We need a lower-body medical exoskeleton for rehab clinics: a powered frame that straps to a person whose legs are paralysed, ankles included, and walks them across a level floor. They keep their balance on crutches, and a therapist walks behind. It must also get them up from an ordinary chair, on both legs. Wearers weigh up to 100 kg, stand 1.65 to 1.85 m tall and measure up to 380 mm across the hips. One machine serves several patients, so it has to adjust, and whatever touches the body must come off for washing.

It should walk for 2 hours on a charge; reckon on 130 W averaged over a session. Keep the machine under 32 kg, and it has to go through a 900 mm clinic doorway with the wearer in it. If the power fails in mid-step, nobody may sink to the floor, and the therapist must then be able to free the legs without tools. From behind, the therapist needs to be able to steady the machine and stop it at once. The walking software needs to know the angle of every powered joint from the moment of switching on, and how the weight lies on each foot. Expect indoor use, splashes and daily wiping down.

We'll build about ten a year. It's a premium product: cost matters, but less than a machine that clinics trust. We're a small machining and sheet-metal shop with a sewing bench. There's no money for moulds or dies, and two people do all the assembly.

**Design reasoning**

**What the legs have to do**

The chair sets the knee. With the trunk leaned forward I take 105 kg of wearer and machine above the knees, its centre 0.2 m behind them: 105 × 9.81 × 0.2 / 2 = 103 N m a knee, for a few seconds. The hips then hold about 70 kg of trunk and pack 0.2 m ahead of them, 70 × 9.81 × 0.2 / 2 = 69 N m each. With level thighs, though, that trunk is 0.46 − 0.2 = 0.26 m behind the knees, so the two sums need different leans. Walking asks for less, but all the time. A 100 kg wearer's leg is about 10 kg at 0.20 m from the hip, 4.7 kg at 0.63 m and 1.5 kg at 0.90 m. Swung straight to 45° it needs 6.3 × 9.81 × 0.71 = 44 N m. The machine's own leg adds nearly 30, but both only at the top of a step; the average is well under 50. So I want 50 N m continuous and 120 N m peak at hip and knee, and one drive for all four joints: one set of spares, and batches of forty pieces instead of twenty.

Do the ankles need drives too? A third drive of some 2 kg at the end of the leg would cost the hip another 2 × 9.81 × 0.86 × 0.71 = 12 N m in every step. The crutches keep the balance, so in walking the ankle only has to carry a lifted foot and stop the lean. It gets springs and adjustable stops.

**The drive**

A motor beside the thigh with a belt would stand out less, but it adds pulleys, more bearings and a tension to set. The doorway leaves room for a coaxial drive, which stands 143 mm out from its output face and is nearly all turned parts.

The motor is a frameless 70 mm unit of 0.75 N m at 7.2 A, behind a size 25 strain-wave set of 100 to 1. At 70% efficiency that gives 0.75 × 100 × 0.7 = 52 N m; a ratio of 50 would give 26 and fail. At 17 A the motor gives about 1.75 N m, so 120 N m at the joint. A knee speed of 180°/s is 30 rpm, or 3,000 rpm at the motor. Eight M6 at 11 kN clamp the flexspline on a 30 mm circle: 8 × 11,000 × 0.015 × 0.15 = 198 N m.

One crossed-roller bearing, 50 × 80 × 13 mm, carries the joint. If the shin cuff, 125 mm below the knee, takes the whole torque, it pushes with 120 / 0.125 = 960 N, 108 mm inboard of the bearing. That tilts it with 103 N m, or 2 × 103 / 0.064 = 3.2 kN on the rollers, and 4.2 kN with the push itself, against a rating of 20.9 kN.

A spring-applied brake sits on the motor shaft and closes when power goes: 1.3 × 100 = 130 N m at the joint, above the 103 N m of a half-risen wearer. Its hand release reaches out between two cheeks of the shroud and springs back when let go. For the joint angle, a 3 mm rod screwed into the output hub runs through the hollow rotor shaft and turns a magnet under the drive board, so the angle is known at switch-on.

The hard stop is a lug on the bearing retainer, running in a blind slot of the lever at 43 mm radius. At the peak it sees 120 / 0.043 = 2.8 kN. Hip and knee stop 2° past their software range, except that the knee stops hard at 2° past straight.

**Legs that change length**

Round telescoping tubes need clamps and turn in each other. I use flat 7075 bars instead: a 36 mm bar lies in a groove 5 mm deep in a 50 mm one, held by three M6 screws. In 20 mm steps the thigh sets from 380 to 480 mm and the shin from 380 to 460 mm. A 1.65 to 1.85 m wearer needs about 405 to 455 mm in both. The slimmest bar, 36 × 12 mm at the upper shin, has 47 MPa in bending at 120 N m across a screw hole. The cuff pushes 85 mm inboard of it and twists it with 82 N m, another 59 MPa in shear. All bars are milled from plate.

The cuffs are 4 mm ABS sheet, bent hot over a form because there is no money for moulds, and backed by 6 mm aluminium bands. Their foam liners cover every screw head and pull off hook-and-loop coins.

**Ankle and sole**

Two springs of 3 mm wire, 8 coils and 23 mm mean diameter have 7.4 N/mm each. At 42 mm from the pivot they give 2 × 7.4 × 42² = 26 N m/rad, or 0.45 N m a degree, so on the springs alone a lifted foot droops about 4°.

In stance, wearer and machine over the ball of the foot give 125 × 9.81 × 0.14 = 172 N m. A hardened roller 50 mm below the pivot lands on an M10 screw with 3.4 kN. One turn of a screw is 1.7°. With his centre of mass 0.9 m above the ankle, the wearer passes heel and toe at 4.6° and 12.7° of lean. The screws are therefore set to 0° toes down and 10° toes up.

Each foot stands on four 2.5 kN load cells between a milled foot plate and a flat 4 mm sole plate. The tread stops 12 mm short of the foot plate's outline at heel and toe, so that the load lands close to the cells.

**Back and harness**

A moulded shell would need a mould, so the back is a welded frame of 6061 square tube: two 30 × 2 mm uprights on a 60 × 30 × 3 mm beam. One hip's peak bends its upright with 120 N m: 61 MPa at the weld, where the metal is softened to about 110 MPa, and 84 MPa beside the 10.2 mm bolt holes in sound metal. The weld's fatigue under daily steps has still to be worked out. Crush sleeves keep those bolts from flattening the tube. Milled slides in the beam let each hip out by 20 mm.

A 4 mm 7075 plate passes the hips' reaction on to the shoulder straps. Only webbing carries load; the spacer fabric pads it. The vest is sewn whole, and four of its loops pass through the plate, each pinned behind by a keeper with two screws. Take off the keepers and it goes to the wash.

A 22 mm handle tube at 1,335 mm takes bicycle grips. The stop button sits on the rear cover in a guard collar.

**Power and wires**

Two 25.2 V, 8 Ah packs in series hold 403 Wh. Seven of their 21.7 mm cells in a row take 152 of a pack's 160 mm. Three looms a leg chain the main board, hip, knee and sole, held on both sides of each joint with a free loop over the sliding bars. Without its RUN wire, every drive opens its bridges and closes its brake while the logic stays on. Motors, reducers, bearings, brakes, cells, packs and the buckles that open are bought.

**Putting it together**

Weld the frame. Build the four drives on the bench. Bolt slides, hip arms, trays and back plate to the frame, and pin in the vest. Hang each thigh with its two drives and cuff, then the shin with its foot. Box, boards, looms, packs and handle come last. For service, a drive comes off with its plugs and loom clip, its output screws and the six screws in the thigh.

**Check against the brief**

- Chair rise with 100 kg: missed. The torque isn't shown: 103 of 120 N m a knee takes a deeper lean than 69 N m a hip, and both must be worked out for one posture. The chair can't have armrests, as the hip drives are 720 mm wide overall. With the shins stopped at 10°, the weight is still 0.2 − 0.4 × sin 10° = 0.13 m behind the ankles at lift-off, and the heels end at 0.07 m. The crutches must push until it comes over the feet; to be tested. The ankles, which stop at 15° with their screws fully open, must reach 20° for the rise and lock there, 0.2 − 0.4 × sin 20° = 0.06 m, until the weight is over the feet. Then they must let go and stop at 10° again, as straight legs at 20° would put it 0.9 × sin 20° = 0.31 m ahead of the ankles, past the toes. A stop that does both, and bears the weight, has still to be worked out. Whether 0.01 m inside the heels is enough, and whether wearers' ankles bend that far, has to be tested. The torque is twice the continuous rating, so repeated rises need a temperature test.
- Stature: met in the legs; whether the shoulder straps let out far enough for the tallest trunk is to be tested. Hips: met, with 398 mm between the joint pads, 438 at the wide setting, less 11 for corset and belt.
- Doorway: met by the machine, about 740 mm over the looms and 780 at the wide setting. The 60 to 80 mm left on each side won't take a hand and a crutch, so the crutches must go through ahead of the hips; to be tested.
- Two hours: met on paper. The charger stops at 57.4 V, or 4.1 V a cell, which fills the packs to about nine tenths: 403 × 0.9 / 130 = 2.8 h when new, and 2.2 h with a fifth lost. Packs of 5.7 Ah would be 0.6 kg lighter together, but just miss it when new, 287 × 0.9 / 130 = 1.99 h, and by more as they age.
- Mass: to be weighed. The modelled parts come to about 29.5 kg. With up to 1.5 kg for looms, plugs and what sits on the boards, I estimate 30 to 31 kg, which leaves little of the 32 for the ankles' new stops, the relays and the shin shields, whose mass isn't known yet.
- Power failure: missed in part. The brakes hold on paper; to be tested. At each start every drive pulls against its closed brake. Each release must be held, so one therapist frees two joints at a time. A freed knee would drop the wearer, so a relay must short each motor's windings whenever power or the RUN wire drops out. Its contacts, and its supply and room on the drive board, have still to be worked out, and how slowly the joint then sinks has to be tested.
- Steadying and stopping from behind: grips and stop button are there, but the handle's strength has to be worked out, and how far a joint runs on after a stop has to be tested. Joint angles: met, as 129° at the hip and 114° at the knee lie within one turn of the magnet. Foot load: met, with 131 × 9.81 = 1.3 kN in all on cells of 2.5 kN each.
- Washing: met. Vest, liners, joint pads and insoles come off, and so do the cuff straps: their screws are countersunk under the liners, with nuts outside. Foot straps and heel cups unscrew too. Riveted straps and glued insoles could only be wiped. The insoles pull off hook-and-loop coins too. On the bare foot plate these would press on feet that can't feel them, so they lie near the insole's sides in holes of a rubber sheet, which is 2 mm thick like a closed pair of coins. Glued to the foot plate, the sheet also keeps splashes out of its slots.
- Splashes: drives sealed at the output, boards shrouded in the drives and closed in by a gasket in the soles; to be tested. The drives' guards have open vents, and the back box has none but no seal either, so the boards in box and drives must be lacquered, which the model doesn't show yet. Whether the box stays cool without vents has to be tested too, and so has what daily wiping with disinfectant does to plain aluminium and PETG shrouds.
- Cost: not costed; parts and hours must be priced before release.
- Making: no moulds, as the plastic pieces can be printed or bent. Whether two people can assemble ten a year must be reckoned from those hours.

Weak spots I accept: one knee can't lift the wearer up a stair. Changing leg length takes a hex key and six screws a leg. Seated, the pack takes about 120 mm of the chair's depth. Skin pressure under the cuffs at peak torque must be tested with wearers, but first with people who have feeling in their legs. One hazard stays open: a shin pressed forward bears on two bare 20 mm straps, with 960 / (2 × 20 × 120) = 0.2 MPa at the peak. It needs a broad padded shield.

The model that follows has neither the ankles' new stops nor the drives' relays nor the shin shields, and can't be released before all three are put right.

design.py (build123d, millimetres) builds the pieces and their assembly, and ends with product, the parts list, where each made piece names the folder of its shop programs. Its other words: bodies: what moves as one, the first standing still; joins: how the copies of a body hold; joints: a tree, each at 0 in the pose drawn; stops: copies that meet at the end of a range; couples: gears, screws, belts and cables; followers: pushed along until they touch; springs: their two ends; order: each copy with the way it comes from, and how far; show: about six seconds of the product at work; limbs: a latch, tab or flap that bends as part of its piece; carries: the load of its use; yearly: how many are made in a year; spec: the ratings, loads, sizes and flows of such a product; drives: what moves each axis; tools: tool points with their payload; balances: it walks, flies, swims or balances; harnesses: wires and cables with their ends, holds and runs, cut to length. Part 1 of 4:

FILE: design.py
"""Lower-body medical exoskeleton: driven hips and knees, sprung ankles, weighing soles. The wearer faces -y; the left leg is at +x."""
import math
from collections import defaultdict, namedtuple

from build123d import *


YEARLY = 10

# ---- Skeleton
ANKLE_Z, SHIN, THIGH = 100, 400, 460
KNEE_Z = ANKLE_Z + SHIN
HIP_Z = KNEE_Z + THIGH
HIP_RANGE, KNEE_RANGE, ANKLE_RANGE = (-21, 108), (-2, 112), (-25, 15)  # flexion and toes up are positive
OVERRUN = 2  # degrees from a software limit to its hard stop
LINK_T, LEVER_T = 15, 12
LINK_W, BAR_W, GROOVE_DEEP, GROOVE_PLAY = 50, 36, 5, 0.2  # a narrow bar slides in the groove of a wide one
SETTING = 20  # step of every length and width setting
HIP_X = 218  # output face of the hip drive
KNEE_X = HIP_X - LINK_T + GROOVE_DEEP
ANKLE_X = KNEE_X - LEVER_T + GROOVE_DEEP - LINK_T / 2
LEAD_IN = 0.5

# ---- Joint drive, alike at hips and knees: z runs outboard from the output face, the thigh lies toward -y
BARREL_D, FLANGE_D, FLANGE_PCD, COVER_D, TUBE_D, CAGE_D, CAGE_PCD = 98, 118, 108, 100, 84, 104, 93
EYE_Z = 31
FLANGE_Z = EYE_Z + LINK_T
COVER_Z, COVER_FLANGE_T, TUBE_Z, SHIELD_Z, BRAKE_Z = 56, 4, 67, 95, 99
BOARD_POST, GUARD_POST, BOARD_T, GUARD_T, DRIVE_BOARD_D = 25, 15, 1.6, 2, 102
BOARD_Z = BRAKE_Z + BOARD_POST
GUARD_Z = BOARD_Z + BOARD_T + GUARD_POST
OUTPUT_D, OUTPUT_PILOT, OUTPUT_PCD, HUB_TOP = 58, 22, 42, 33
ROLLER_BORE, ROLLER_D, ROLLER_W, ROLLER_Z = 50, 80, 13, 10  # crossed roller bearing
SEAL_D, SEAL_W, RETAINER_Z, HOUSING_Z, RETAINER_PCD, RETAINER_SINK = 72, 8, 1, 12, 89, 5  # DIN 3760 seal
CORD, GLAND_W, GLAND_DEEP = 1.5, 2.1, 1.15  # O-rings, squeezed 23%
OUTER_NIP = 0.3  # the retainer stands short, so that its screws clamp a ring that is up to 0.12 under size
LOCK_Z, LOCK_D, LOCK_T, LOCK_PITCH = ROLLER_Z + ROLLER_W, 60, 4, 1  # a ring nut clamps the inner ring, whatever its width
CUP_Z = LOCK_Z + LOCK_T + 1
RATIO, CUP_D, CUP_BOSS, CUP_BOSS_T, CUP_BORE, CUP_PCD = 100, 63.5, 40, 5.3, 20, 30  # strain wave set, size 25; its 8 M6 at 11 kN hold 200 N m on the degreased hub
SPLINE_D, SPLINE_W, SPLINE_PCD, SPLINE_Z = 85, 10, 75, CUP_Z + 21.8
WAVE_BORE, WAVE_TOP = 11, CUP_Z + 37
STATOR_D, STATOR_Z, STACK, ROTOR_BORE = 70, 75, 10, 40  # frameless motor
BALL_BORE, BALL_D, BALL_W, BALL_ZS, BALL_FLOAT = 12, 21, 5, (67, 92), 0.6  # bearings 6801; the front one takes the wave generator's thrust both ways, the rear one floats on a wave washer
SHAFT_D, SHAFT_BORE, SHAFT_ENDS, TAIL_D, TAIL_BORE, COLLAR_D, COLLAR_Z = 14, 4.5, (47, 118), 10, 4.8, 15.4, STATOR_Z + 7
KEYS = [(4, 10, 57.5, WAVE_BORE / 2 - 2.5), (3, 6, 103.5, TAIL_D / 2 - 1.8), (3, 6, 77.5, SHAFT_D / 2 - 1.8)]  # DIN 6885 width, length, middle, floor
BRAKE_D, BRAKE_L, BRAKE_PCD, BRAKE_HUB = 56, 14.5, 48, 8
RELEASE_AT, RELEASE_Z, RELEASE_R, RELEASE_SWING = 200, 9.5, 62, 8  # the brake's hand release reaches out between the posts, and springs back when it is let go
ENCODER_HUB, ENCODER_SCREW_Z, ENCODER_SCREW_AT = 18, 9, 300
ROD_D, ROD_Z, MAGNET_D, MAGNET_T, MAGNET_TOP = 3, HUB_TOP - 6, 6, 2.5, BOARD_Z - 2  # output angle, carried to the board
ROD_L = MAGNET_TOP - 4 - ROD_Z
STOP_D, STOP_R, STOP_SLOT, LUG_H, LUG_ARC = 6, 43, 7, 8, 5  # the retainer's lug runs in a slot of the lever, and bears the peak torque
FIN_ROOT, FIN_GAP, FIN_PITCH, FINS = 76, 2, 4, 4
PHASE_AT, HALL_AT, BRAKE_AT, BUS_AT = 150, 30, 65, (240, 300)  # degrees round the drive of its leads and sockets
NOTCH_W, NOTCH_Z, LEAD_Z = 10, 87, 89.5  # the stator's leads leave through notches
DOWEL_D, DOWEL_L, DOWEL_HOLE, RETAINER_DOWEL, FLANGE_DOWEL = 3, 14, 3.2, (45, 90), (FLANGE_PCD / 2, 255)  # radius and degrees: they clock the stop lug to the housing, and that to the thigh
DOWEL_SEAT = DOWEL_D - 0.01  # reamed under size, so that an m6 dowel is always tight
SHROUD_D, SHROUD_WALL, SHROUD_FOOT, SHROUD_EAR = 106, 1.5, (100, 2), (6.8, 10)  # a clear sleeve keeps fingers and splashes off the board, and leaves the cage in view
SHROUD_PORTS, SHROUD_RIDGE = [(HALL_AT, 15, 8), (BRAKE_AT, 9, 8), *((angle, 17, 17) for angle in (PHASE_AT, *BUS_AT))], 5  # degrees, width and height for the plugs; gables print unsupported
SHROUD_NOTCHES, HOOD_GAP, HOOD_H = [(RELEASE_AT, 8.5, 20), (BRAKE_AT, 6, 13)], 20, 13  # two cheeks shield the hand release, with a finger's room between them
SHIELD_POCKET = (17, 23.5)  # width and radius of the curved pockets in the end shield's spigot

# ---- Legs
HIP_EYE, KNEE_EYE, LEVER_HEAD, NECK_R, CORNER_R = 140, 122, 106, 20, 6
UPPER_THIGH_L, LOWER_THIGH_L, UPPER_SHIN_L, LOWER_SHIN_L, THIGH_GROOVE, SHIN_GROOVE = 300, 290, 320, 200, 85, 55
THIGH_BOLTS, SHIN_BOLTS = (205, 245, 285), (210, 230, 250)  # below the hip, below the knee: the thigh sets from 380 to 480, the shin from 380 to 460
THIGH_CLIPS, SHIN_CLIP, ANKLE_CLIP, FORK_CLIP = (150, 265), 135, 85, -22
OUTPUT_SINK, JOINT_PAD_D, JOINT_PAD_T = 5.5, 100, 5  # toward the wearer a joint is closed, flush and padded
LEVER_POCKET, EYE_POCKET, POCKET_FLOOR = (17, 39.5), (7.5, HIP_EYE / 2 - 7), 3  # width and radius of the curved pockets that lighten the joints
TONGUE_R, WING_Y, WING_T, WING_HALF = 18, 40, 10, 54
# A hardened roller in the shin's tail lands on a screw at each end of the ankle's range, with 3.4 kN at 170 N m. The screws are drawn fully open; a turn is 1.7 degrees.
# For a wearer without ankle muscles they are set to 0 and 10 degrees, so that his weight stays between heel and toe; both run home, they lock the ankle
TAIL_L, TAIL_R, TAIL_SLOT, STOP_ROLLER_D, STOP_ROLLER_W, ROLLER_PIN = 50, 8, 7.2, 20, 7, (8, 14)
ROLLER_PIN_SEAT = ROLLER_PIN[0] - 0.02  # reamed under size, so that the m6 pin is always tight
STOP_SCREW, STOP_SCREW_AT = (10, 45), -48
FORK_W, FORK_GAP, FORK_EAR, FORK_SHOULDER, FORK_BAR = 30, 17.2, 20, -24, 11
FORK_SPLAY, FORK_HALF, FORK_FOOT, FORK_PILLAR, FORK_WINDOW, FORK_THROAT = 14, 48, 38, 13, -38, 35
PIVOT_D, BUSH_D, BUSH_WALL = 10, 12, 1
SPRING_AT, SPRING_D, SPRING_WIRE, SPRING_COILS, SPRING_FREE = 42, 26, 3, 8, 76  # 0.45 N m a degree: a lifted foot drops 4 degrees
SEAT_D, SEAT_T, SEAT_STEM = 26, 3, WING_T
SPRING_L = WING_Y - FORK_SHOULDER - 2 * SEAT_T

# ---- Cuffs: half width, back and radius of the shell's middle, front edge, height; straps about the middle; a strap's droop, and its screws along and across it; the band's width after each bend
Cuff = namedtuple("Cuff", "half back radius front high straps droop screws band z")
THIGH_CUFF = Cuff(95, 93, 80, -55, 116, [35], 0, [(0, -12), (0, 12)], [32], 695)
SHIN_CUFF = Cuff(71, 70, 58, -50, 100, [-30, 0], 26, [(0, 0), (13, 0)], [44, 20], 375)
CUFF_T, LINER_T, LINER_IN, CUFF_BOLT, SCREW_IN, STRAP_TAIL, STRAP_WASHER = 4, 5, 3, 30, 9, 21, (12, 1)
COIN_D, COIN_T, LINER_COINS, PAD_COINS = 16, 1, 40, 76  # liners and joint pads pull off their hook-and-loop coins for washing, and uncover the screws
BAND_T, BAND_W, BAND_FRONT = 6, 80, -16
WEB_T, NARROW_WEB, BUCKLE_WEB, WIDE_WEB = 1.5, 20, 38, 45
BAR_D, BUCKLE_BAR, NARROW_BAR, STEEL_BAR, STEEL_T, STRAP_REACH, STRAP_R = 4, 29.5, 22, 17.5, 2.5, 61, 45

# ---- Feet: x from the middle line of the sole, y from the ankle's axis
FOOT_X, FOOT_HALF, HEEL_R, HEEL_Y, TOE_Y, TOE_R, WAIST_Y = 112, 68, 58, 27, -215, 50, -28
TREAD_T, SOLE_T, CELL_H, CELL_BOSS, PLATE_T, INSOLE_T = 4, 4, 14, 2, 4, 6  # the insole with its bed
SOLE_INSET, TREAD_INSET = 3, (6, 12)  # the tread stands back at its sides and ends, so that heel and toe land close to the load cells
CELL_Z = TREAD_T + SOLE_T
PLATE_Z = CELL_Z + CELL_H + CELL_BOSS
DECK_Z = PLATE_Z + PLATE_T
RIB_H, RIB_ROOT, RIB_TAPER = 17, 2, (-90, -165)  # a rib runs round under the deck: at 170 N m it has 110 MPa by the lug, and 150 at the fillet's edge
RIB_W, SIDE_RIB_W, END_RIB_W = 17, 6, 2.5  # by the lug, along the sides, round heel and toe
LUG_FILLET, LUG_HOLLOW, FORK_SINK, CELL_BOSS_W, LEAD_GROOVE = 17, 18, 7, 18, (10, 7)
CELL_D, CELL_TAP, CELLS = 25, 6.5, [(-20, 55), (20, 55), (-31, -190), (31, -190)]
OVERLOAD_H, OVERLOAD_POSTS = PLATE_Z - CELL_Z - 2, [(-38, -66), (38, -66)]  # on a sill they land before the board's sockets do
RIM_HALF, RIM_ENDS, RIM_WALL, RIM_H, GASKET_T = 49, (-208, 80), 3, 12, 5  # rim and foam gasket close the sole, and carry next to no weight
SOLE_BOARD, SOLE_BOARD_Y, SOLE_BOARD_HOLES, SOLE_SPACER, SOLE_LEAD_Y = (60, 80), -38, [(0, 34), (0, -34)], 3, -10
HEEL_H, HEEL_LOW, HEEL_FRONT, HEEL_WALL, HEEL_RIM = 81, 52, -24, 3, 18
FOOT_SLOTS = [(-27, 0), (0, 0), (-34.5, -68), (-11.5, -68), *((x, -138) for x in (-34.5, -11.5, 11.5))]  # clear of the way from fork to toes
SOLE_SLOTS = [(x, -130) for x in (-33, 0, 33)]
INSOLE_COINS = [(x, y) for x in (-56, 56) for y in (-60, -150)]  # near the sides, clear of the slots
FOOT_WEB_T, FOOT_SCREW_Z, FOOT_SCREW_GAP, CLAMP_T, FOOT_TAIL = 2, DECK_Z - RIB_H / 2, 24, 2, 25
FootStrap = namedtuple("FootStrap", "y wide rise")
INSTEP, TOE = FootStrap(-86, 62, 44), FootStrap(-145, 54, 12)

# ---- Back
TOP_Z, FRAME_Y, FRAME_X, POST, POST_WALL, TUBE_R = 1450, 140, 130, 30, 2, 1
FRAME_MID, FRAME_BACK, FRAME_SIDE = FRAME_Y + POST / 2, FRAME_Y + POST, FRAME_X + POST / 2
BEAM_HALF, BEAM_H, BEAM_WALL, BEAM_BOLTS = 185, 60, 3, (130, 170)
BEAM_TOP = HIP_Z + BEAM_H / 2
SLIDE_FROM, SLIDE_HEAD, SLIDE_HEAD_H, ARM_BOLTS = 100, 16, 90, (-36, -12, 12, 36)
SLIDE_PLAY, SLIDE_CHAMFER = 1, 1  # the slide is loose in any tube, and its screws draw it against the rear and bottom walls
SLIDE_T, ARM_X, ARM_H = POST - 2 * BEAM_WALL - SLIDE_PLAY, HIP_X - LEVER_T, 64
SLIDE_Y = FRAME_MID + SLIDE_PLAY / 2
HANDLE_Y, HANDLE_Z, HANDLE_HALF, HANDLE_D, HANDLE_WALL, GRIP_D, GRIP_L = 183, 1335, 318, 22, 2, 34, 125  # bicycle grips on 22 tube
BRACKET_T, BRACKET_R, BRACKET_LOW, BRACKET_BOLTS = 12, 22, 1245, (1262, 1296)
PLATE_SHEET, PLATE_WAIST, PLATE_BOLTS, FRAME_CLIP_Z = 4, 97, (1055, 1243), 1020  # the back plate passes the torque of both hips to the shoulder straps
PLATE_ROWS = [(100, 1014), (FRAME_SIDE, 1040), (FRAME_SIDE, 1070), (PLATE_WAIST, 1070), (PLATE_WAIST, 1210), (FRAME_SIDE, 1220), (FRAME_SIDE, 1258), (88, 1352)]  # an ear for each bolt
PLATE_WINDOWS = [(1147, 156, 166, 25), (1268, 80, 40, 18)]  # middle, width, height and corner radius; the box closes them from behind
PACK_W, PACK_DEEP, PACK_H, PACK_Y, PACK_Z, PACK_R, PACK_SEAM = 98, 60, 160, 208, 1212, 12, 1
TRAY_T, TRAY_LIP, TRAY_TAB, TRAY_BOLT, TRAY_PLAY, PACK_STRAP = 3, 42, 62, 15, 1, 50
BOX_HALF, BOX_LOW, BOX_HIGH, BOX_BACK, BOX_T, BOX_LIP = 97, 1060, 1290, 205, 1.2, 18
BOX_STUDS = [(x, z) for x in (-88, 88) for z in (1085, 1250)]
COVER_SCREWS = [(x, z) for x in (-55, 55) for z in (BOX_LOW - 11, BOX_HIGH + 11)]
MAIN_BOARD, MAIN_BOARD_Z, MAIN_BOARD_HOLES = (170, 100), 1165, [(x, y) for x in (-79, -28, 28, 79) for y in (-44, 44)]
COMPUTER, COMPUTER_Z, COMPUTER_HOLES = (86, 54), 1253, [(x, y) for x in (-38, 38) for y in (-22, 22)]
GROMMET_HOLE, LEG_GROMMET, PACK_GROMMET = 25, (52, 165), (76, 178)
STOP_BUTTON_Z, SWITCH_AT, CHARGE_AT, FUSE_AT = 1245, (36, 180), (0, 183), (-66, 13.6)  # the charger plugs in from below
LEG_FUSES = [(s * LEG_GROMMET[0] + 12, -37) for s in (-1, 1)]  # each beside the socket of its leg
COLLAR_OD, COLLAR_H, COLLAR_WALL = 54, 31, 1.5  # keeps a backrest off the stop button
DUMP_Z, DUMP_L, DUMP_W, DUMP_FOOT, DUMP_HOLES = 1090, 50, 16, 2, [(-19.85, -10.7), (19.85, 10.7)]  # 50 W housed resistor
CLIP_T, LOOM_CLIP, LEAD_CLIP = 1.2, 8, 5

# ---- Harness
SPACER_D, SLEEVE_WALL, SLEEVE_L = 10, 1.5, POST - 0.3  # sleeves that keep bolts from crushing the tube
CLOTH_T, FOAM_T = 4, 8  # spacer fabric, and the padding behind it
PAD_FLAT, PAD_R, PAD_WRAP, PAD_WING = 95, 96, 50, 104
PAD_Y = FRAME_Y - PLATE_SHEET - FOAM_T - CLOTH_T  # its front face
PAD_EDGE = [(70, 1372, 45), (200, 1160, 60), (282, 1080, 40), (282, 1026, 25), (215, 1015, 20), (185, 950, 8)]  # along the cloth from the spine, height, radius
BELT_Z, BELT_SLOT_X, WEB_SLOT, WEB_BEND, WEB_LAP, SEAM_L = 1027, 91, 6, 1.5 * WEB_T, WEB_T + 0.15, 70  # loaded ends lap by one and a half widths
BELT_TOP = BELT_Z + BUCKLE_WEB / 2
KEEPER_L, KEEPER_W, KEEPER_SCREWS, YOKE_KEEPER = 72, 14, [(-30, 0), (30, 0)], 36  # four loops of the sewn harness pass through the back plate, and a keeper pins each behind it
CORSET_R, CORSET_HALF, CORSET_FRONT, CORSET_LOW, CORSET_HIGH = 126, 195, -75, 965, 1090
YOKE_W, YOKE_X, YOKE_Z, YOKE_SPLAY, YOKE_SEAM, CROWN_R, CHEST_R = 76, 68, 1286, 15, 50, 45, 120  # shoulder straps, from their lower end on the back pad
ADJUSTER_AT, RISER_L = -115, 165  # along the shoulder strap
APRON_W, APRON_LOW = 104, 895
CHEST_Z, RING_X, RING_R = 1108, 135, 29
LEG_STRAP_L, LEG_STRAP_X, LEG_STRAP_Z, LEG_STRAP_LEAN, BUCKLE_TAB_AT = 645, 66, 1041, 1.5, (76, 948)
SEAT_STRAP_L, SEAT_STRAP_KICK, STRAP_SEAM, TAPE_L = 390, 11, 112, 180  # closed on each other, the seat straps make a sling of 460 to 580 below the belt

PITCH = {3: 0.5, 4: 0.7, 5: 0.8, 6: 1, 8: 1.25, 10: 1.5}
CLEAR = {3: 3.4, 4: 4.5, 5: 5.5, 6: 6.6}
CLINCH_HOLE = {3: 4.2, 4: 5.4}
RIVET_NUT_HOLE, COUNTERSINK_M4, WASHER_T = 6, 8.96, 1.6
UP = (Align.CENTER, Align.CENTER, Align.MIN)


# ==== Features that many pieces share

Holes = namedtuple("Holes", "kind d face spots deep blind sink", defaults=(False, None))  # kind: drill, tap or ream; sink: counterbore (d, depth)


def polar(r, angle):
    return r * math.cos(math.radians(angle)), r * math.sin(math.radians(angle))


def ring(pcd, count, first=0):
    return [polar(pcd / 2, first + k * 360 / count) for k in range(count)]


def above(z):
    return Plane.XY.offset(z)


def below(z):
    return Plane((0, 0, z), x_dir=(-1, 0, 0), z_dir=(0, 0, -1))


def both_sides(half):
    return half + [(-x, *rest) for x, *rest in half[::-1]]


def pilot_drill(holes):
    """The stock drill that makes a hole, or goes ahead of its tap or reamer."""
    return round(holes.d - 0.2, 1) if holes.kind == "ream" else round(holes.d - (PITCH[holes.d] if holes.kind == "tap" else 0), 2)


def pilot_depth(holes):
    """Full-diameter depth of the drill under a blind thread or reamed seat."""
    return holes.deep + (2 * PITCH[holes.d] if holes.kind == "tap" else 0.6)


def section(corners):
    """(radius, z) points from (diameter, z) corners; a third number chamfers that corner."""
    points, out = [Vector(c[0] / 2, c[1]) for c in corners], []
    for k, (corner, p) in enumerate(zip(corners, points)):
        near = (points[k - 1], points[(k + 1) % len(points)])
        out += [p + (q - p).normalized() * corner[2] for q in near] if len(corner) > 2 else [p]
    return [(p.X, p.Y) for p in out]


def turn(corners, grooves=(), mode=Mode.ADD):
    """Revolves a section about z, and cuts (floor diameter, z, width) grooves round it."""
    with BuildSketch(Plane.XZ) as half:
        Polygon(*section(corners), align=None)
        for d, z, wide in grooves:
            with Locations((d / 2, z)):
                Rectangle(FLANGE_D, wide, align=Align.MIN, mode=Mode.SUBTRACT)
    revolve(half.sketch, Axis.Z, mode=mode)


def sleeve(bore, d, low, high, mode=Mode.ADD):
    turn([(bore, low), (d, low), (d, high), (bore, high)], mode=mode)


def hexagon_outline(flats):
    with BuildSketch() as six:
        RegularPolygon(flats / 2, 6, major_radius=False, rotation=30)
    return six.sketch


def hexagon(flats, low, high, mode=Mode.ADD):
    extrude(above(low) * hexagon_outline(flats), high - low, mode=mode)


def drill(*groups):
    for holes in groups:
        with BuildPart() as bit:
            sleeve(0, holes.d, -holes.deep, 0)
            if holes.blind:
                core, deep = pilot_drill(holes), pilot_depth(holes)
                turn([(0, -deep - 0.3 * core), (core, -deep), (core, -holes.deep), (0, -holes.deep)])
            if holes.sink:
                sleeve(0, holes.sink[0], -holes.sink[1], 0)
        add([holes.face * Pos(*spot) * bit.part for spot in holes.spots], mode=Mode.SUBTRACT)


def rounded(corners):
    """A face from (x, y) corners; a third number rounds that corner."""
    area = sum(a[0] * b[1] - b[0] * a[1] for a, b in zip(corners, corners[1:] + corners[:1]))
    with BuildSketch() as shape:
        Polygon(*[c[:2] for c in corners[::1 if area > 0 else -1]], align=None)
        for x, y, radius in (c for c in corners if len(c) > 2):
            fillet(shape.vertices().sort_by_distance((x, y, 0))[0], radius)
    return shape.sketch


def punch(d, spots):
    with Locations(*spots):
        Circle(d / 2, mode=Mode.SUBTRACT)


def seat(d, thick, lead=LEAD_IN):
    """A bore through a plate, with a lead-in at both mouths."""
    turn([(0, 0), (d + 2 * lead, 0), (d, lead), (d, thick - lead), (d + 2 * lead, thick), (0, thick)], mode=Mode.SUBTRACT)


def plate(outline, thick, holes=()):
    with BuildPart() as piece:
        extrude(outline, thick)
        drill(*holes)
    return piece.part


def turned(corners, grooves=(), holes=()):
    with BuildPart() as piece:
        turn(corners, grooves)
        drill(*holes)
    return piece.part


Leg = namedtuple("Leg", "start end at heading radius angle k")


class Fold:
    """The middle line of a bent sheet in XY: straight lengths and (radius, degrees to the left) bends. The blank's x runs along it, and its y is z."""

    def __init__(self, thick, start, heading, path):
        self.thick, self.legs, self.length, at = thick, [], 0, Vector(*start)
        for step in path:
            radius, angle = step if isinstance(step, tuple) else (0, 0)
            inner = radius - thick / 2
            k = 0.38 if inner <= thick else 0.43 if inner <= 3 * thick else 0.5
            run = math.radians(abs(angle)) * (inner + k * thick) if angle else step
            self.legs.append(Leg(self.length, self.length + run, at, heading, radius, angle, k))
            self.length += run
            at, heading = self.plane(self.legs[-1], 1).origin, heading + angle

    @classmethod
    def square(cls, thick, corners):
        """From the middle line's ends and its right-angled (x, y, radius) corners."""
        ways = [Vector(*b[:2]) - Vector(*a[:2]) for a, b in zip(corners, corners[1:])]
        radii, path = [0, *(c[2] for c in corners[1:-1]), 0], []
        for k, way in enumerate(ways):
            path += [(radii[k], math.copysign(90, ways[k - 1].cross(way).Z))] if k else []
            path.append(way.length - radii[k] - radii[k + 1])
        return cls(thick, corners[0], math.degrees(math.atan2(ways[0].Y, ways[0].X)), path)

    @staticmethod
    def centre(leg):
        return leg.at + Vector(*polar(leg.radius, leg.heading + math.copysign(90, leg.angle)))

    def plane(self, leg, share):
        heading = leg.heading + share * leg.angle
        at = self.centre(leg) - Vector(*polar(leg.radius, heading + math.copysign(90, leg.angle))) if leg.angle else leg.at + Vector(*polar(share * (leg.end - leg.start), heading))
        return Plane(at, x_dir=polar(1, heading), z_dir=polar(1, heading - 90))

    def flat(self, x, y, z):
        """Where a point on a straight leg lies in the blank."""
        found = [(leg, self.plane(leg, 0).to_local_coords(Vector(x, y, z))) for leg in self.legs if not leg.angle]
        leg, p = min((f for f in found if 0 <= f[1].X <= f[0].end - f[0].start), key=lambda f: abs(f[1].Z))
        return leg.start + p.X, z

    def strip(self, wide, corner=2):
        return rounded([(0, -wide / 2, corner), (self.length, -wide / 2, corner), (self.length, wide / 2, corner), (0, wide / 2, corner)])

    def bend(self, blank):
        def between(a, b):
            return blank & Face.make_rect(b - a, 4 * TOP_Z, Plane(((a + b) / 2, 0, 0)))

        def across(leg, share):
            x = leg.start + share * (leg.end - leg.start)
            cuts = [p.Y for edge in blank.edges() for p in edge.find_intersection_points(Edge.make_line((x, -TOP_Z), (x, TOP_Z)))]
            at, half = self.plane(leg, share), self.thick / 2
            return Face(Wire.make_polygon([at.from_local_coords(p) for p in ((0, min(cuts), -half), (0, max(cuts), -half), (0, max(cuts), half), (0, min(cuts), half))]))

        with BuildPart() as piece:
            for leg in self.legs:
                if not leg.angle:
                    at = self.plane(leg, 0)
                    extrude(at * Pos(-leg.start, 0, -self.thick / 2) * between(leg.start, leg.end), self.thick, dir=at.z_dir)
                elif abs(across(leg, 0).area - across(leg, 1).area) < 0.01:
                    revolve(across(leg, 0), Axis(self.centre(leg), (0, 0, leg.angle)), abs(leg.angle))
                else:
                    loft([across(leg, k / 8) for k in range(9)])
        return piece.part


# ==== Joint drive: made pieces

OUTPUT_RING, CUP_RING, SPLINE_RING = ring(OUTPUT_PCD, 8, 22.5), ring(CUP_PCD, 8), ring(SPLINE_PCD, 12)
RETAINER_RING, EYE_RING, COVER_RING = ring(RETAINER_PCD, 8, 22.5), ring(FLANGE_PCD, 6), ring(FLANGE_PCD, 6, 30)
TIE_RING, POST_RING, BRAKE_RING = ring(CAGE_PCD, 4, 45), ring(CAGE_PCD, 4), ring(BRAKE_PCD, 3)

WAIST_D, WAIST_Z, WAIST_W = 78, 28, 10  # lightens the barrel inside the thigh's eye
BARREL_RING = (BARREL_D - 6, LOCK_Z, FIN_GAP)  # a groove round the drum, like those between its fins
GLAND_Z = HOUSING_Z - OUTER_NIP + GLAND_DEEP
GEAR_HOUSING = [
    (ROLLER_D + 2 * GLAND_W, HOUSING_Z), (BARREL_D - 1, HOUSING_Z, LEAD_IN), (BARREL_D - 1, WAIST_Z + WAIST_W), (BARREL_D - 0.04, WAIST_Z + WAIST_W + 1), (BARREL_D - 0.04, FLANGE_Z),
    (FLANGE_D, FLANGE_Z, LEAD_IN), (FLANGE_D, COVER_Z, LEAD_IN), (SPLINE_D + 2 * GLAND_W, COVER_Z), (SPLINE_D + 2 * GLAND_W, COVER_Z - GLAND_DEEP),
    (SPLINE_D + 0.02, COVER_Z - GLAND_DEEP, 0.3), (SPLINE_D + 0.02, SPLINE_Z), (CUP_D + 2.5, SPLINE_Z, LEAD_IN), (CUP_D + 2.5, SPLINE_Z - 12), (SEAL_D, SPLINE_Z - 15),
    (SEAL_D, LOCK_Z), (ROLLER_D, LOCK_Z), (ROLLER_D, GLAND_Z, 0.3), (ROLLER_D + 2 * GLAND_W, GLAND_Z)]
GEAR_HOUSING_HOLES = [Holes("tap", 4, above(SPLINE_Z), SPLINE_RING, 7.5, True), Holes("tap", 4, above(COVER_Z), COVER_RING, COVER_Z - FLANGE_Z),
                      Holes("tap", 5, above(COVER_Z), EYE_RING, COVER_Z - FLANGE_Z), Holes("tap", 3, below(HOUSING_Z), RETAINER_RING, 7.5, True),
                      Holes("ream", DOWEL_SEAT, above(COVER_Z), [polar(*FLANGE_DOWEL)], COVER_Z - FLANGE_Z), Holes("ream", DOWEL_SEAT, below(HOUSING_Z), [polar(*RETAINER_DOWEL)], DOWEL_L / 2, True)]


def make_gear_housing():
    return turned(GEAR_HOUSING, [(WAIST_D, WAIST_Z, WAIST_W), BARREL_RING], GEAR_HOUSING_HOLES)


LUG_Z = RETAINER_Z - LUG_H
RETAINER = [(SEAL_D, RETAINER_Z, LEAD_IN), (2 * STOP_R - STOP_D, RETAINER_Z), (2 * STOP_R - STOP_D, LUG_Z), (2 * STOP_R + STOP_D, LUG_Z), (2 * STOP_R + STOP_D, RETAINER_Z), (BARREL_D - 0.4, RETAINER_Z, LEAD_IN),
            (BARREL_D - 0.4, HOUSING_Z - OUTER_NIP, LEAD_IN), (ROLLER_D + 0.04, HOUSING_Z - OUTER_NIP, 0.3), (ROLLER_D + 0.04, ROLLER_Z), (SEAL_D, ROLLER_Z)]
RETAINER_HOLES = [Holes("drill", CLEAR[3], below(RETAINER_Z), RETAINER_RING, HOUSING_Z - RETAINER_Z, sink=(6, RETAINER_SINK)),
                  Holes("drill", DOWEL_HOLE, below(RETAINER_Z), [polar(*RETAINER_DOWEL)], HOUSING_Z - RETAINER_Z)]


def arc_slot(first, last, wide, radius=STOP_R):
    with BuildSketch() as slot:
        SlotArc(Edge.make_three_point_arc(*(polar(radius, t) for t in (first, (first + last) / 2, last))), wide)
    return slot.sketch


def stop_lug():
    return arc_slot(270 - LUG_ARC, 270 + LUG_ARC, STOP_D)


def make_bearing_retainer():
    with BuildPart() as retainer:
        turn(RETAINER)
        sleeve(SEAL_D, BARREL_D, LUG_Z, RETAINER_Z, Mode.SUBTRACT)  # the turned rib goes, but for the lug
        extrude(above(LUG_Z) * stop_lug(), LUG_H, dir=(0, 0, 1))
        drill(*RETAINER_HOLES)
    return retainer.part


HUB_HOLLOW = HOLLOW_D, HOLLOW_Z = 16, 16
OUTPUT_HUB = [(0, HOLLOW_Z + 0.3 * HOLLOW_D), HUB_HOLLOW, (HOLLOW_D, -4),
              (OUTPUT_PILOT - 0.03, -4, LEAD_IN), (OUTPUT_PILOT - 0.03, 0), (OUTPUT_D, 0, 1), (OUTPUT_D, ROLLER_Z), (ROLLER_BORE, ROLLER_Z), (ROLLER_BORE, LOCK_Z + LOCK_T, LEAD_IN),
              (CUP_BOSS, LOCK_Z + LOCK_T), (CUP_BOSS, CUP_Z), (CUP_BORE - 0.02, CUP_Z), (CUP_BORE - 0.02, HUB_TOP, LEAD_IN), (0, HUB_TOP)]
HUB_RELIEF, HUB_THREAD = (ROLLER_BORE - 1.6, LOCK_Z - 2, 1.6), (ROLLER_BORE, LOCK_Z - 0.4, LOCK_Z + LOCK_T)
OUTPUT_HUB_HOLES = [Holes("tap", 6, above(CUP_Z), CUP_RING, 12.5, True), Holes("tap", ROD_D, above(HUB_TOP), [(0, 0)], 7.5, True), Holes("tap", 5, below(0), OUTPUT_RING, 11, True)]


def make_output_hub():
    return turned(OUTPUT_HUB, [HUB_RELIEF], OUTPUT_HUB_HOLES)


LOCK_RING_HOLES = [Holes("drill", 2.5, above(LOCK_T), ring((ROLLER_BORE + LOCK_D) / 2, 4), LOCK_T)]  # for a pin spanner


def lock_ring_section(bore=ROLLER_BORE):
    return [(bore, 0), (LOCK_D, 0, 0.3), (LOCK_D, LOCK_T), (bore, LOCK_T)]


def make_lock_ring():
    return turned(lock_ring_section(), holes=LOCK_RING_HOLES)


BOSS_D, BALL_LIP, BALL_SEAT = BALL_D + 7, BALL_D - 2.5, BALL_D + 0.02  # the seat has room for a film of retaining compound
GEAR_COVER = [(SPLINE_D + 0.04, COVER_Z, 0.3), (FLANGE_D, COVER_Z, LEAD_IN), (FLANGE_D, COVER_Z + COVER_FLANGE_T, LEAD_IN), (COVER_D, COVER_Z + COVER_FLANGE_T), (COVER_D, TUBE_Z, LEAD_IN),
              (STATOR_D - 2.04, TUBE_Z), (STATOR_D - 2.04, TUBE_Z + 2, LEAD_IN), (BOSS_D, TUBE_Z + 2), (BOSS_D, BALL_ZS[0] + BALL_W, LEAD_IN), (BALL_SEAT, BALL_ZS[0] + BALL_W, 0.3),
              (BALL_SEAT, BALL_ZS[0]), (BALL_LIP, BALL_ZS[0]), (BALL_LIP, WAVE_TOP + 0.6), (STATOR_D - 8, WAVE_TOP + 0.6), (STATOR_D - 6, WAVE_TOP - 0.4), (SPLINE_D + 0.04, WAVE_TOP - 0.4)]
GEAR_COVER_HOLES = [Holes("drill", CLEAR[4], above(COVER_Z + COVER_FLANGE_T), COVER_RING, COVER_FLANGE_T), Holes("drill", CLEAR[5], above(COVER_Z + COVER_FLANGE_T), EYE_RING, COVER_FLANGE_T),
                    Holes("tap", 3, above(TUBE_Z), TIE_RING, TUBE_Z - COVER_Z)]


def make_gear_cover():
    return turned(GEAR_COVER, holes=GEAR_COVER_HOLES)


SHAFT_SEATS = [(BALL_BORE + 0.01, WAVE_TOP, BALL_ZS[0] + BALL_W), (SHAFT_D + 0.04, BALL_ZS[0] + BALL_W, COLLAR_Z), (BALL_BORE + 0.01, BALL_ZS[1], BALL_ZS[1] + BALL_W + 1)]  # ground: diameter, from, to
CIRCLIP_GROOVE = (10.5, SPLINE_Z - 1.1, 1.1)  # DIN 471 for an 11 shaft


def rotor_shaft_section(stock=0):
    """stock: what is left on the seats' diameters for grinding."""
    (front, start, step), (hub, _, _), (rear, collar, end) = ((d + stock, a, b) for d, a, b in SHAFT_SEATS)
    return [(SHAFT_BORE, SHAFT_ENDS[0]), (WAVE_BORE - 0.02, SHAFT_ENDS[0], LEAD_IN), (WAVE_BORE - 0.02, start), (front, start), (front, step), (hub, step, 0.3 + stock / 2), (hub, COLLAR_Z),
            (COLLAR_D, COLLAR_Z), (COLLAR_D, collar, LEAD_IN), (rear, collar), (rear, end, LEAD_IN + stock / 2), (TAIL_D - 0.03, end), (TAIL_D - 0.03, SHAFT_ENDS[1], LEAD_IN),
            (TAIL_BORE, SHAFT_ENDS[1]), (TAIL_BORE, COLLAR_Z + 0.1), (SHAFT_BORE, COLLAR_Z)]


def key_seat(wide, long, z, floor):
    with BuildSketch() as slot:
        SlotOverall(long, wide - 0.02)  # P9
    return Plane((0, floor, z), x_dir=(0, 0, 1), z_dir=(0, 1, 0)) * slot.sketch


def make_rotor_shaft():
    with BuildPart() as shaft:
        turn(rotor_shaft_section(), [CIRCLIP_GROOVE])
        for key in KEYS:
            extrude(key_seat(*key), SHAFT_D / 2, mode=Mode.SUBTRACT)
    return shaft.part


ROTOR_TOP = STATOR_Z + STACK + 2
ROTOR_HUB = [(SHAFT_D, STATOR_Z - 2, LEAD_IN), (ROTOR_BORE - 0.04, STATOR_Z - 2, LEAD_IN), (ROTOR_BORE - 0.04, ROTOR_TOP), (ROTOR_BORE + 4, ROTOR_TOP), (ROTOR_BORE + 4, ROTOR_TOP + 1.5, 0.3),
             (ROTOR_BORE - 6, ROTOR_TOP + 1.5, LEAD_IN), (ROTOR_BORE - 6, COLLAR_Z), (SHAFT_D, COLLAR_Z, 0.3)]


def keyway_reach(key):
    wide, _, _, floor = key
    return floor + wide + 0.3


def keyway(key, angle=90):
    with Locations(Rot(0, 0, angle)):
        Box(keyway_reach(key), key[0], 2 * GUARD_Z, align=(Align.MIN, Align.CENTER, Align.CENTER), mode=Mode.SUBTRACT)


def make_rotor_hub():
    with BuildPart() as hub:
        turn(ROTOR_HUB)
        keyway(KEYS[2], 0)
    return hub.part


STATOR_TUBE = [(STATOR_D - 2, TUBE_Z, LEAD_IN), (TUBE_D, TUBE_Z, LEAD_IN), (TUBE_D, SHIELD_Z, LEAD_IN), (STATOR_D + 0.05, SHIELD_Z, LEAD_IN), (STATOR_D + 0.05, STATOR_Z), (STATOR_D - 2, STATOR_Z)]
FIN_GROOVES = [(FIN_ROOT, TUBE_Z + 3 + k * FIN_PITCH, FIN_GAP) for k in range(FINS)]


def lead_notches():
    with BuildSketch() as notches:
        for angle in (PHASE_AT, HALL_AT):
            with Locations(polar(FIN_ROOT / 2, angle)):
                SlotCenterToCenter(TUBE_D - STATOR_D, NOTCH_W, rotation=angle)
    return notches.sketch


def make_stator_tube():
    with BuildPart() as tube:
        turn(STATOR_TUBE, FIN_GROOVES)
        extrude(above(NOTCH_Z) * lead_notches(), SHIELD_Z - NOTCH_Z, mode=Mode.SUBTRACT)
    return tube.part


END_SHIELD = [(BALL_D + 0.01, BALL_ZS[1], 0.3), (BOSS_D, BALL_ZS[1], 0.3), (BOSS_D, SHIELD_Z - 2), (STATOR_D, SHIELD_Z - 2, LEAD_IN), (STATOR_D, SHIELD_Z), (CAGE_D, SHIELD_Z, LEAD_IN),
              (CAGE_D, BRAKE_Z, LEAD_IN), (BALL_LIP, BRAKE_Z), (BALL_LIP, BALL_ZS[1] + BALL_W + BALL_FLOAT), (BALL_D + 0.01, BALL_ZS[1] + BALL_W + BALL_FLOAT)]
END_SHIELD_HOLES = [Holes("drill", CLEAR[3], above(BRAKE_Z), TIE_RING, BRAKE_Z - SHIELD_Z), Holes("tap", 3, above(BRAKE_Z), POST_RING + BRAKE_RING, BRAKE_Z - SHIELD_Z + 2)]


def shield_pockets():
    """Between the brake's screws."""
    return [arc_slot(screw + 32, screw + 88, *SHIELD_POCKET) for screw in range(0, 360, 120)]


def make_end_shield():
    with BuildPart() as shield:
        turn(END_SHIELD)
        for pocket in shield_pockets():
            extrude(above(SHIELD_Z) * pocket, SHIELD_Z - BALL_ZS[1], dir=(0, 0, -1), mode=Mode.SUBTRACT)
        drill(*END_SHIELD_HOLES)
    return shield.part


def make_sensor_rod():
    return turned([(0, 0), (ROD_D, 0, 0.3), (ROD_D, ROD_L, 0.3), (0, ROD_L)])


# The cup is glued home on the rod, and drives it into the hub like a stud. Its nose runs in the rotor shaft: it centres the magnet and keeps the grease in
CUP_FLATS, CUP_HEAD_Z, CUP_NOSE_Z = 8, MAGNET_TOP - 3, MAGNET_TOP - 13
MAGNET_CUP = [(0, ROD_Z + ROD_L), (ROD_D + 0.1, ROD_Z + ROD_L), (ROD_D + 0.1, CUP_NOSE_Z), (TAIL_BORE - 0.1, CUP_NOSE_Z, 0.2), (TAIL_BORE - 0.1, CUP_HEAD_Z), (CUP_FLATS + 1, CUP_HEAD_Z),
              (CUP_FLATS + 1, MAGNET_TOP, 0.3), (MAGNET_D + 0.06, MAGNET_TOP, 0.2), (MAGNET_D + 0.06, MAGNET_TOP - MAGNET_T), (0, MAGNET_TOP - MAGNET_T)]


def make_magnet_cup():
    with BuildPart() as cup:
        turn(MAGNET_CUP)
        hexagon(CUP_FLATS, CUP_NOSE_Z, MAGNET_TOP, Mode.INTERSECT)
    return cup.part


def guard_outline():
    with BuildSketch() as guard:
        Circle(SHROUD_D / 2)
        punch(CLEAR[3], POST_RING)
        punch(CLINCH_HOLE[4], [(0, 0)])
        with PolarLocations(0.3 * CAGE_D, 24, 7.5):
            SlotOverall(26, 2.4, mode=Mode.SUBTRACT)  # vents, too narrow for a 2.5 probe
    return guard.sketch


def make_drive_guard():
    return plate(guard_outline(), GUARD_T)


def make_drive_shroud():
    """Stands on the end shield, with its ears round the posts. The guard lies on its rim, so that a knock passes the board by."""
    bore, high, (lip, foot), (post, ear) = SHROUD_D - 2 * SHROUD_WALL, GUARD_Z - BRAKE_Z, SHROUD_FOOT, SHROUD_EAR
    cheek = rounded([(lip / 2, 0), (RELEASE_R + 1, 0), (RELEASE_R + 1, HOOD_H, CORNER_R), (lip / 2, 2 * HOOD_H)])
    with BuildPart() as shroud:
        for s in (1, -1):
            extrude(Rot(0, 0, RELEASE_AT) * (Plane.XZ.offset(s * (HOOD_GAP / 2 + 1)) * cheek), 1, both=True)
        sleeve(0, bore, 0, high, Mode.SUBTRACT)
        turn([(lip, 0), (SHROUD_D, 0), (SHROUD_D, high), (bore, high, LEAD_IN), (bore, foot), (lip, foot)])
        with Locations(*POST_RING):
            Cylinder(ear / 2, foot, align=UP)
        drill(Holes("drill", post, above(foot), POST_RING, foot))
        for z, openings in ((0, SHROUD_NOTCHES), (BOARD_POST, SHROUD_PORTS)):
            for angle, wide, tall in openings:
                gable = rounded(both_sides([(wide / 2, z), (wide / 2, z + tall), (SHROUD_RIDGE / 2, z + tall + (wide - SHROUD_RIDGE) / 2)]))
                extrude(Rot(0, 0, angle) * (Plane.YZ.offset(bore / 2) * gable), 2 * SHROUD_WALL, both=True, mode=Mode.SUBTRACT)
    return shroud.part


def board(outline, holes, pegs=()):
    return plate(outline, BOARD_T, [Holes("drill", d, above(BOARD_T), spots, BOARD_T) for d, spots in [(3.2, holes), *pegs]])


def socket_pegs(mouth, out):
    """Peg holes of a Mini-Fit Jr 2 x 3 side-entry socket."""
    return 3, [tuple((Pos(*mouth) * Rot(0, 0, out) * Pos(-6.6, y)).position)[:2] for y in (-4.2, 4.2)]


BOARD_TURN = PHASE_AT - 90  # the board's y points at its motor socket
DRIVE_BOARD_HOLES, MOUTH_R = ring(CAGE_PCD, 4, -BOARD_TURN), DRIVE_BOARD_D / 2 - 0.3


def make_drive_board():
    return board(Circle(DRIVE_BOARD_D / 2), DRIVE_BOARD_HOLES, [socket_pegs(polar(MOUTH_R, a - BOARD_TURN), a - BOARD_TURN) for a in BUS_AT])


# ==== Legs: plates with x to the rear and y up, about their joint

def link_outline(head, wide, reach):
    """A round head that blends into a bar along y."""
    with BuildSketch() as link:
        Circle(head / 2)
        add(rounded([(-wide / 2, 0), (wide / 2, 0), (wide / 2, reach, CORNER_R), (-wide / 2, reach, CORNER_R)]))
        fillet([v for v in link.vertices() if abs(abs(v.X) - wide / 2) < 0.01 and abs(v.Y) < head / 2], NECK_R)
    return link.sketch


def groove(start, end):
    half, past = (BAR_W + GROOVE_PLAY) / 2, end + math.copysign(CORNER_R + 2, end)
    return rounded([(x, y, CORNER_R) for x, y in ((-half, start), (half, start), (half, past), (-half, past))])


def stop_slot(first, last):
    """For a lug whose middle stops at first and last degrees."""
    reach = LUG_ARC - math.degrees((STOP_SLOT - STOP_D) / 2 / STOP_R)
    return arc_slot(first - reach, last + reach, STOP_SLOT)


def lever_pockets(stop, spare):
    """(name, shape, depth) in the face that lies against the drive: the blind stop slot, and a pocket between the spare degrees"""
    return [("stop slot", stop_slot(*stop), LUG_H), ("pocket", arc_slot(*spare, *LEVER_POCKET), LEVER_T - POCKET_FLOOR)]


def lever(outline, pockets, holes):
    with BuildPart() as piece:
        extrude(outline, LEVER_T)
        for _, shape, deep in pockets:
            extrude(above(LEVER_T) * shape, deep, dir=(0, 0, -1), mode=Mode.SUBTRACT)
        seat(OUTPUT_PILOT, LEVER_T)
        drill(*holes)
    return piece.part


def hip_arm_outline():
    with BuildSketch() as arm:
        Circle(LEVER_HEAD / 2)
        half = [(0, ARM_H / 2), (FRAME_Y - 22, ARM_H / 2, NECK_R), (FRAME_Y, SLIDE_HEAD_H / 2, CORNER_R), (FRAME_BACK, SLIDE_HEAD_H / 2, CORNER_R)]
        add(rounded(half + [(x, -y, *r) for x, y, *r in half[::-1]]))
        fillet([v for v in arm.vertices() if abs(abs(v.Y) - ARM_H / 2) < 0.01 and v.X < LEVER_HEAD / 2], NECK_R)
    return arm.sketch


def hip_arm_window():
    with BuildSketch() as window:
        with Locations((FRAME_Y - 46, 0)):
            SlotOverall(70, 28)
    return window.sketch


def hip_arm_pockets():
    return [*lever_pockets((270 - HIP_RANGE[1] - OVERRUN, 270 - HIP_RANGE[0] + OVERRUN), (55, 125)), ("window", hip_arm_window(), LEVER_T)]


OUTPUT_HOLES = Holes("drill", CLEAR[5], below(0), OUTPUT_RING, LEVER_T, sink=(10, OUTPUT_SINK))
HIP_ARM_HOLES = [OUTPUT_HOLES, Holes("drill", CLEAR[6], above(LEVER_T), [(SLIDE_Y, y) for y in ARM_BOLTS], LEVER_T)]


def make_hip_arm():
    return lever(hip_arm_outline(), hip_arm_pockets(), HIP_ARM_HOLES)


def make_right_hip_arm():
    return mirror(make_hip_arm(), Plane.XZ)


def joint_pad_outline():
    with BuildSketch() as pad:
        Circle(JOINT_PAD_D / 2)
    return pad.sketch


def make_joint_pad():
    return plate(joint_pad_outline(), JOINT_PAD_T)


EYE_HOLES = Holes("drill", CLEAR[5], above(LINK_T), EYE_RING, LINK_T)
GROOVE_FLOOR = LINK_T - GROOVE_DEEP
UPPER_THIGH_HOLES = [EYE_HOLES, Holes("drill", CLEAR[6], above(GROOVE_FLOOR), [(0, -y) for y in THIGH_BOLTS], GROOVE_FLOOR), Holes("tap", 4, above(GROOVE_FLOOR), [(0, -y) for y in THIGH_CLIPS], GROOVE_FLOOR),
                     Holes("drill", DOWEL_HOLE, above(LINK_T), [polar(FLANGE_DOWEL[0], 180 - FLANGE_DOWEL[1])], LINK_T)]


def eye_pockets():
    """In the hip eye's inner face"""
    return [arc_slot(first, first + 125, *EYE_POCKET) for first in (-42, 97)]


def make_upper_thigh():
    with BuildPart() as link:
        extrude(link_outline(HIP_EYE, LINK_W, -UPPER_THIGH_L), LINK_T)
        extrude(above(GROOVE_FLOOR) * groove(-THIGH_GROOVE, -UPPER_THIGH_L), GROOVE_DEEP, mode=Mode.SUBTRACT)
        for pocket in eye_pockets():
            extrude(above(POCKET_FLOOR) * pocket, LINK_T, dir=(0, 0, 1), mode=Mode.SUBTRACT)
        seat(BARREL_D, LINK_T)
        drill(*UPPER_THIGH_HOLES)
    return link.part


def cuff_taps(cuff, thick):
    """A cuff's own holes, which no length screw uses."""
    return Holes("tap", 6, above(thick), [(0, cuff.z - KNEE_Z + s * CUFF_BOLT) for s in (1, -1)], thick)


THIGH_ROW = range(THIGH - THIGH_BOLTS[-1] - 4 * SETTING, LOWER_THIGH_L, SETTING)  # four steps shorter, one longer
LOWER_THIGH_HOLES = [EYE_HOLES, Holes("tap", 6, above(LINK_T), [(0, y) for y in THIGH_ROW], LINK_T), cuff_taps(THIGH_CUFF, LINK_T),
                     Holes("drill", DOWEL_HOLE, above(LINK_T), [polar(FLANGE_DOWEL[0], 180 + FLANGE_DOWEL[1])], LINK_T)]


def make_lower_thigh():
    with BuildPart() as link:
        extrude(link_outline(KNEE_EYE, BAR_W, LOWER_THIGH_L), LINK_T)
        seat(BARREL_D, LINK_T)
        drill(*LOWER_THIGH_HOLES)
    return link.part


def upper_shin_outline():
    return link_outline(LEVER_HEAD, BAR_W, -UPPER_SHIN_L)


def upper_shin_pockets():
    return lever_pockets((90 - KNEE_RANGE[1] - OVERRUN, 90 - KNEE_RANGE[0]), (125, 220))


UPPER_SHIN_HOLES = [OUTPUT_HOLES, Holes("drill", CLEAR[6], above(LEVER_T), [(0, -y) for y in range(SHIN_BOLTS[0] - SETTING, UPPER_SHIN_L, SETTING)], LEVER_T),
                    cuff_taps(SHIN_CUFF, LEVER_T), Holes("tap", 4, above(LEVER_T), [(0, -SHIN_CLIP)], LEVER_T)]

def make_upper_shin():
    return lever(upper_shin_outline(), upper_shin_pockets(), UPPER_SHIN_HOLES)


def make_right_upper_shin():
    return mirror(make_upper_shin(), Plane.YZ)


def flank(distance, splay, y):
    """How far out a line is at height y, if it passes the pivot at a distance and splays downward by some degrees."""
    return (distance - y * math.sin(math.radians(splay))) / math.cos(math.radians(splay))


def lower_shin_outline():
    taper = math.degrees(math.asin((TONGUE_R - TAIL_R) / TAIL_L))
    x, y = polar(TAIL_R, -taper)
    tail = [(x, y - TAIL_L), (TONGUE_R, -TONGUE_R * math.tan(math.radians(taper / 2)), TONGUE_R)]
    wing = [(TONGUE_R, WING_Y, CORNER_R), (WING_HALF, WING_Y, 2), (WING_HALF, WING_Y + WING_T, 2), (LINK_W / 2, WING_Y + WING_T, CORNER_R)]
    with BuildSketch() as link:
        add(rounded(both_sides([*tail, *wing, (LINK_W / 2, LOWER_SHIN_L, CORNER_R)])))
        with Locations((0, -TAIL_L)):
            Circle(TAIL_R)
    return link.sketch


def tail_slot():
    with BuildSketch() as slot:
        SlotCenterToCenter(STOP_ROLLER_D + 1, TAIL_SLOT)
    return Plane((0, -TAIL_L, LINK_T / 2), x_dir=(0, 1, 0), z_dir=(1, 0, 0)) * slot.sketch


def edge_face(y, z, way):
    """A face square to a link's length, at mid-thickness."""
    return Plane((0, y, z), x_dir=(1, 0, 0), z_dir=(0, way, 0))


SPRING_SPOTS = [(-SPRING_AT, 0), (SPRING_AT, 0)]
LOWER_SHIN_HOLES = [Holes("tap", 6, above(GROOVE_FLOOR), [(0, SHIN - y) for y in SHIN_BOLTS], GROOVE_FLOOR), Holes("ream", ROLLER_PIN_SEAT, above(LINK_T), [(0, -TAIL_L)], LINK_T)]
SHIN_EDGE_HOLES = [Holes("tap", 6, edge_face(WING_Y, LINK_T / 2, -1), SPRING_SPOTS, WING_T),
                   *(Holes("tap", 4, Plane((s * LINK_W / 2, ANKLE_CLIP, GROOVE_FLOOR / 2), z_dir=(s, 0, 0)), [(0, 0)], 7, True) for s in (1, -1))]


def make_lower_shin():
    with BuildPart() as link:
        extrude(lower_shin_outline(), LINK_T)
        extrude(above(GROOVE_FLOOR) * groove(SHIN_GROOVE, LOWER_SHIN_L), GROOVE_DEEP, mode=Mode.SUBTRACT)
        extrude(tail_slot(), TONGUE_R, both=True, mode=Mode.SUBTRACT)
        seat(BUSH_D, LINK_T, BUSH_WALL)
        drill(*LOWER_SHIN_HOLES, *SHIN_EDGE_HOLES)
    return link.part


STOP_ROLLER_BORE = ROLLER_PIN[0] + 0.05


def stop_roller_section(stock=0):
    """stock: what is left on both diameters for grinding."""
    bore, d, edge = STOP_ROLLER_BORE - stock, STOP_ROLLER_D + stock, 0.3 + stock / 2
    return [(bore, 0), (d, 0), (d, STOP_ROLLER_W, edge), (bore, STOP_ROLLER_W, edge)]


def make_stop_roller():
    return turned(stop_roller_section())


FORK_BASE, FORK_CHEEK = DECK_Z - ANKLE_Z, (FORK_W - FORK_GAP) / 2
FORK_SILL, THROAT_DEEP = FORK_BASE + FORK_BAR, FORK_EAR - FORK_WINDOW + 2
FORK_SCREWS = [(y, x) for y in (-26, 26) for x in (-8, 8)]
FORK_HOLES = [Holes("ream", PIVOT_D, above(FORK_W), [(0, 0)], FORK_W), *(Holes("tap", 4, face, [(0, FORK_CLIP)], FORK_CHEEK) for face in (above(FORK_W), below(0)))]
FORK_END_HOLES = [Holes("tap", 6, edge_face(FORK_SHOULDER, FORK_W / 2, 1), SPRING_SPOTS, SEAT_STEM + 1.5, True), Holes("tap", 5, edge_face(FORK_BASE, FORK_W / 2, -1), FORK_SCREWS, FORK_BAR),
                  *(Holes("tap", STOP_SCREW[0], Plane((s * FORK_HALF, STOP_SCREW_AT, FORK_W / 2), z_dir=(s, 0, 0)), [(0, 0)], FORK_PILLAR + 0.5) for s in (1, -1))]


def fork_outline():
    side = [(FORK_FOOT, FORK_BASE, 2), (FORK_HALF, FORK_SILL, CORNER_R), (FORK_HALF, FORK_SHOULDER, 1), (flank(FORK_EAR, FORK_SPLAY, FORK_SHOULDER), FORK_SHOULDER, CORNER_R), polar(FORK_EAR, FORK_SPLAY)]
    with BuildSketch() as fork:
        Circle(FORK_EAR)
        add(rounded(both_sides(side)))
    return fork.sketch


def fork_window():
    return rounded(both_sides([(FORK_HALF - FORK_PILLAR, y, CORNER_R) for y in (FORK_SILL, FORK_WINDOW)]))


def fork_gap(half=FORK_HALF + 10):
    with BuildSketch() as gap:
        SlotOverall(2 * half, FORK_GAP)
    return edge_face(FORK_EAR, FORK_W / 2, 1) * gap.sketch


def make_ankle_fork():
    with BuildPart() as fork:
        extrude(fork_outline(), FORK_W)
        extrude(fork_window(), FORK_W, mode=Mode.SUBTRACT)
        extrude(fork_gap(), FORK_EAR - FORK_SHOULDER, both=True, mode=Mode.SUBTRACT)
        extrude(fork_gap(FORK_THROAT), THROAT_DEEP, both=True, mode=Mode.SUBTRACT)
        drill(*FORK_HOLES, *FORK_END_HOLES)
    return fork.part


PIN_THREAD = (8, FORK_W + 2, FORK_W + 13)  # size, from the relief to the tip
PIN_FLATS, PIN_HEAD = 13, 4  # a spanner holds the pin against its nut
ANKLE_PIN = [(0, -PIN_HEAD), (14.6, -PIN_HEAD), (14.6, 0, 0.3), (PIVOT_D - 0.04, 0), (PIVOT_D - 0.04, FORK_W, 0.3), (8, FORK_W), (8, PIN_THREAD[2], 0.8), (0, PIN_THREAD[2])]
PIN_RELIEF = (6.2, FORK_W, 2)  # the washer seats on the shoulder, so the nut can't pinch the fork


def make_ankle_pin():
    with BuildPart() as pin:
        turn(ANKLE_PIN, [PIN_RELIEF])
        hexagon(PIN_FLATS, -PIN_HEAD, PIN_THREAD[2], Mode.INTERSECT)
    return pin.part


SEAT_SPIGOT = SPRING_D - 2 * SPRING_WIRE - 0.6
SPRING_SEAT = [(0, -SEAT_T - 6), (SEAT_SPIGOT, -SEAT_T - 6, 2), (SEAT_SPIGOT, -SEAT_T), (SEAT_D, -SEAT_T, 0.3), (SEAT_D, 0, 0.3), (6, 0), (6, SEAT_STEM, 0.7), (0, SEAT_STEM)]
SEAT_RELIEF, SEAT_THREAD = (4.6, 0, 2), (6, 2, SEAT_STEM)


def make_spring_seat():
    return turned(SPRING_SEAT, [SEAT_RELIEF])


def make_ankle_spring():
    with BuildPart() as spring:
        sleeve(SPRING_D - 2 * SPRING_WIRE, SPRING_D, 0, SPRING_L)
    return spring.part


# ==== Cuffs and leg straps, about the middle of the wearer's leg

def cuff_fold(cuff, thick=CUFF_T, out=0, short=0):
    x, y, r = cuff.half + out, cuff.back + out, cuff.radius + out
    return Fold.square(thick, [(x, cuff.front + short), (x, y, r), (-x, y, r), (-x, cuff.front + short)])


def strap_place(cuff, z):
    return Pos(0, cuff.front + SCREW_IN, z) * Rot(cuff.droop, 0, 0)


def strap_screws(cuff):
    return [(strap_place(cuff, z) * Pos(0, *spot)).position for z in cuff.straps for spot in cuff.screws]


def shell_screws(cuff, side):
    """Countersunk screws through the shell into the band: at a side, or with 0 at the back."""
    if side:
        return Holes("drill", CLEAR[4], Plane((side * (cuff.half - CUFF_T / 2), 0, 0), x_dir=(0, 1, 0), z_dir=(-side, 0, 0)), [(-8, 0), (5, 0)], CUFF_T)
    return Holes("drill", CLEAR[4], Plane.XZ.offset(CUFF_T / 2 - cuff.back), [(0, -8), (0, 8)], CUFF_T)


def shell_holes(cuff):
    """A shell fits either leg."""
    return [shell_screws(cuff, side) for side in (1, 0, -1)]
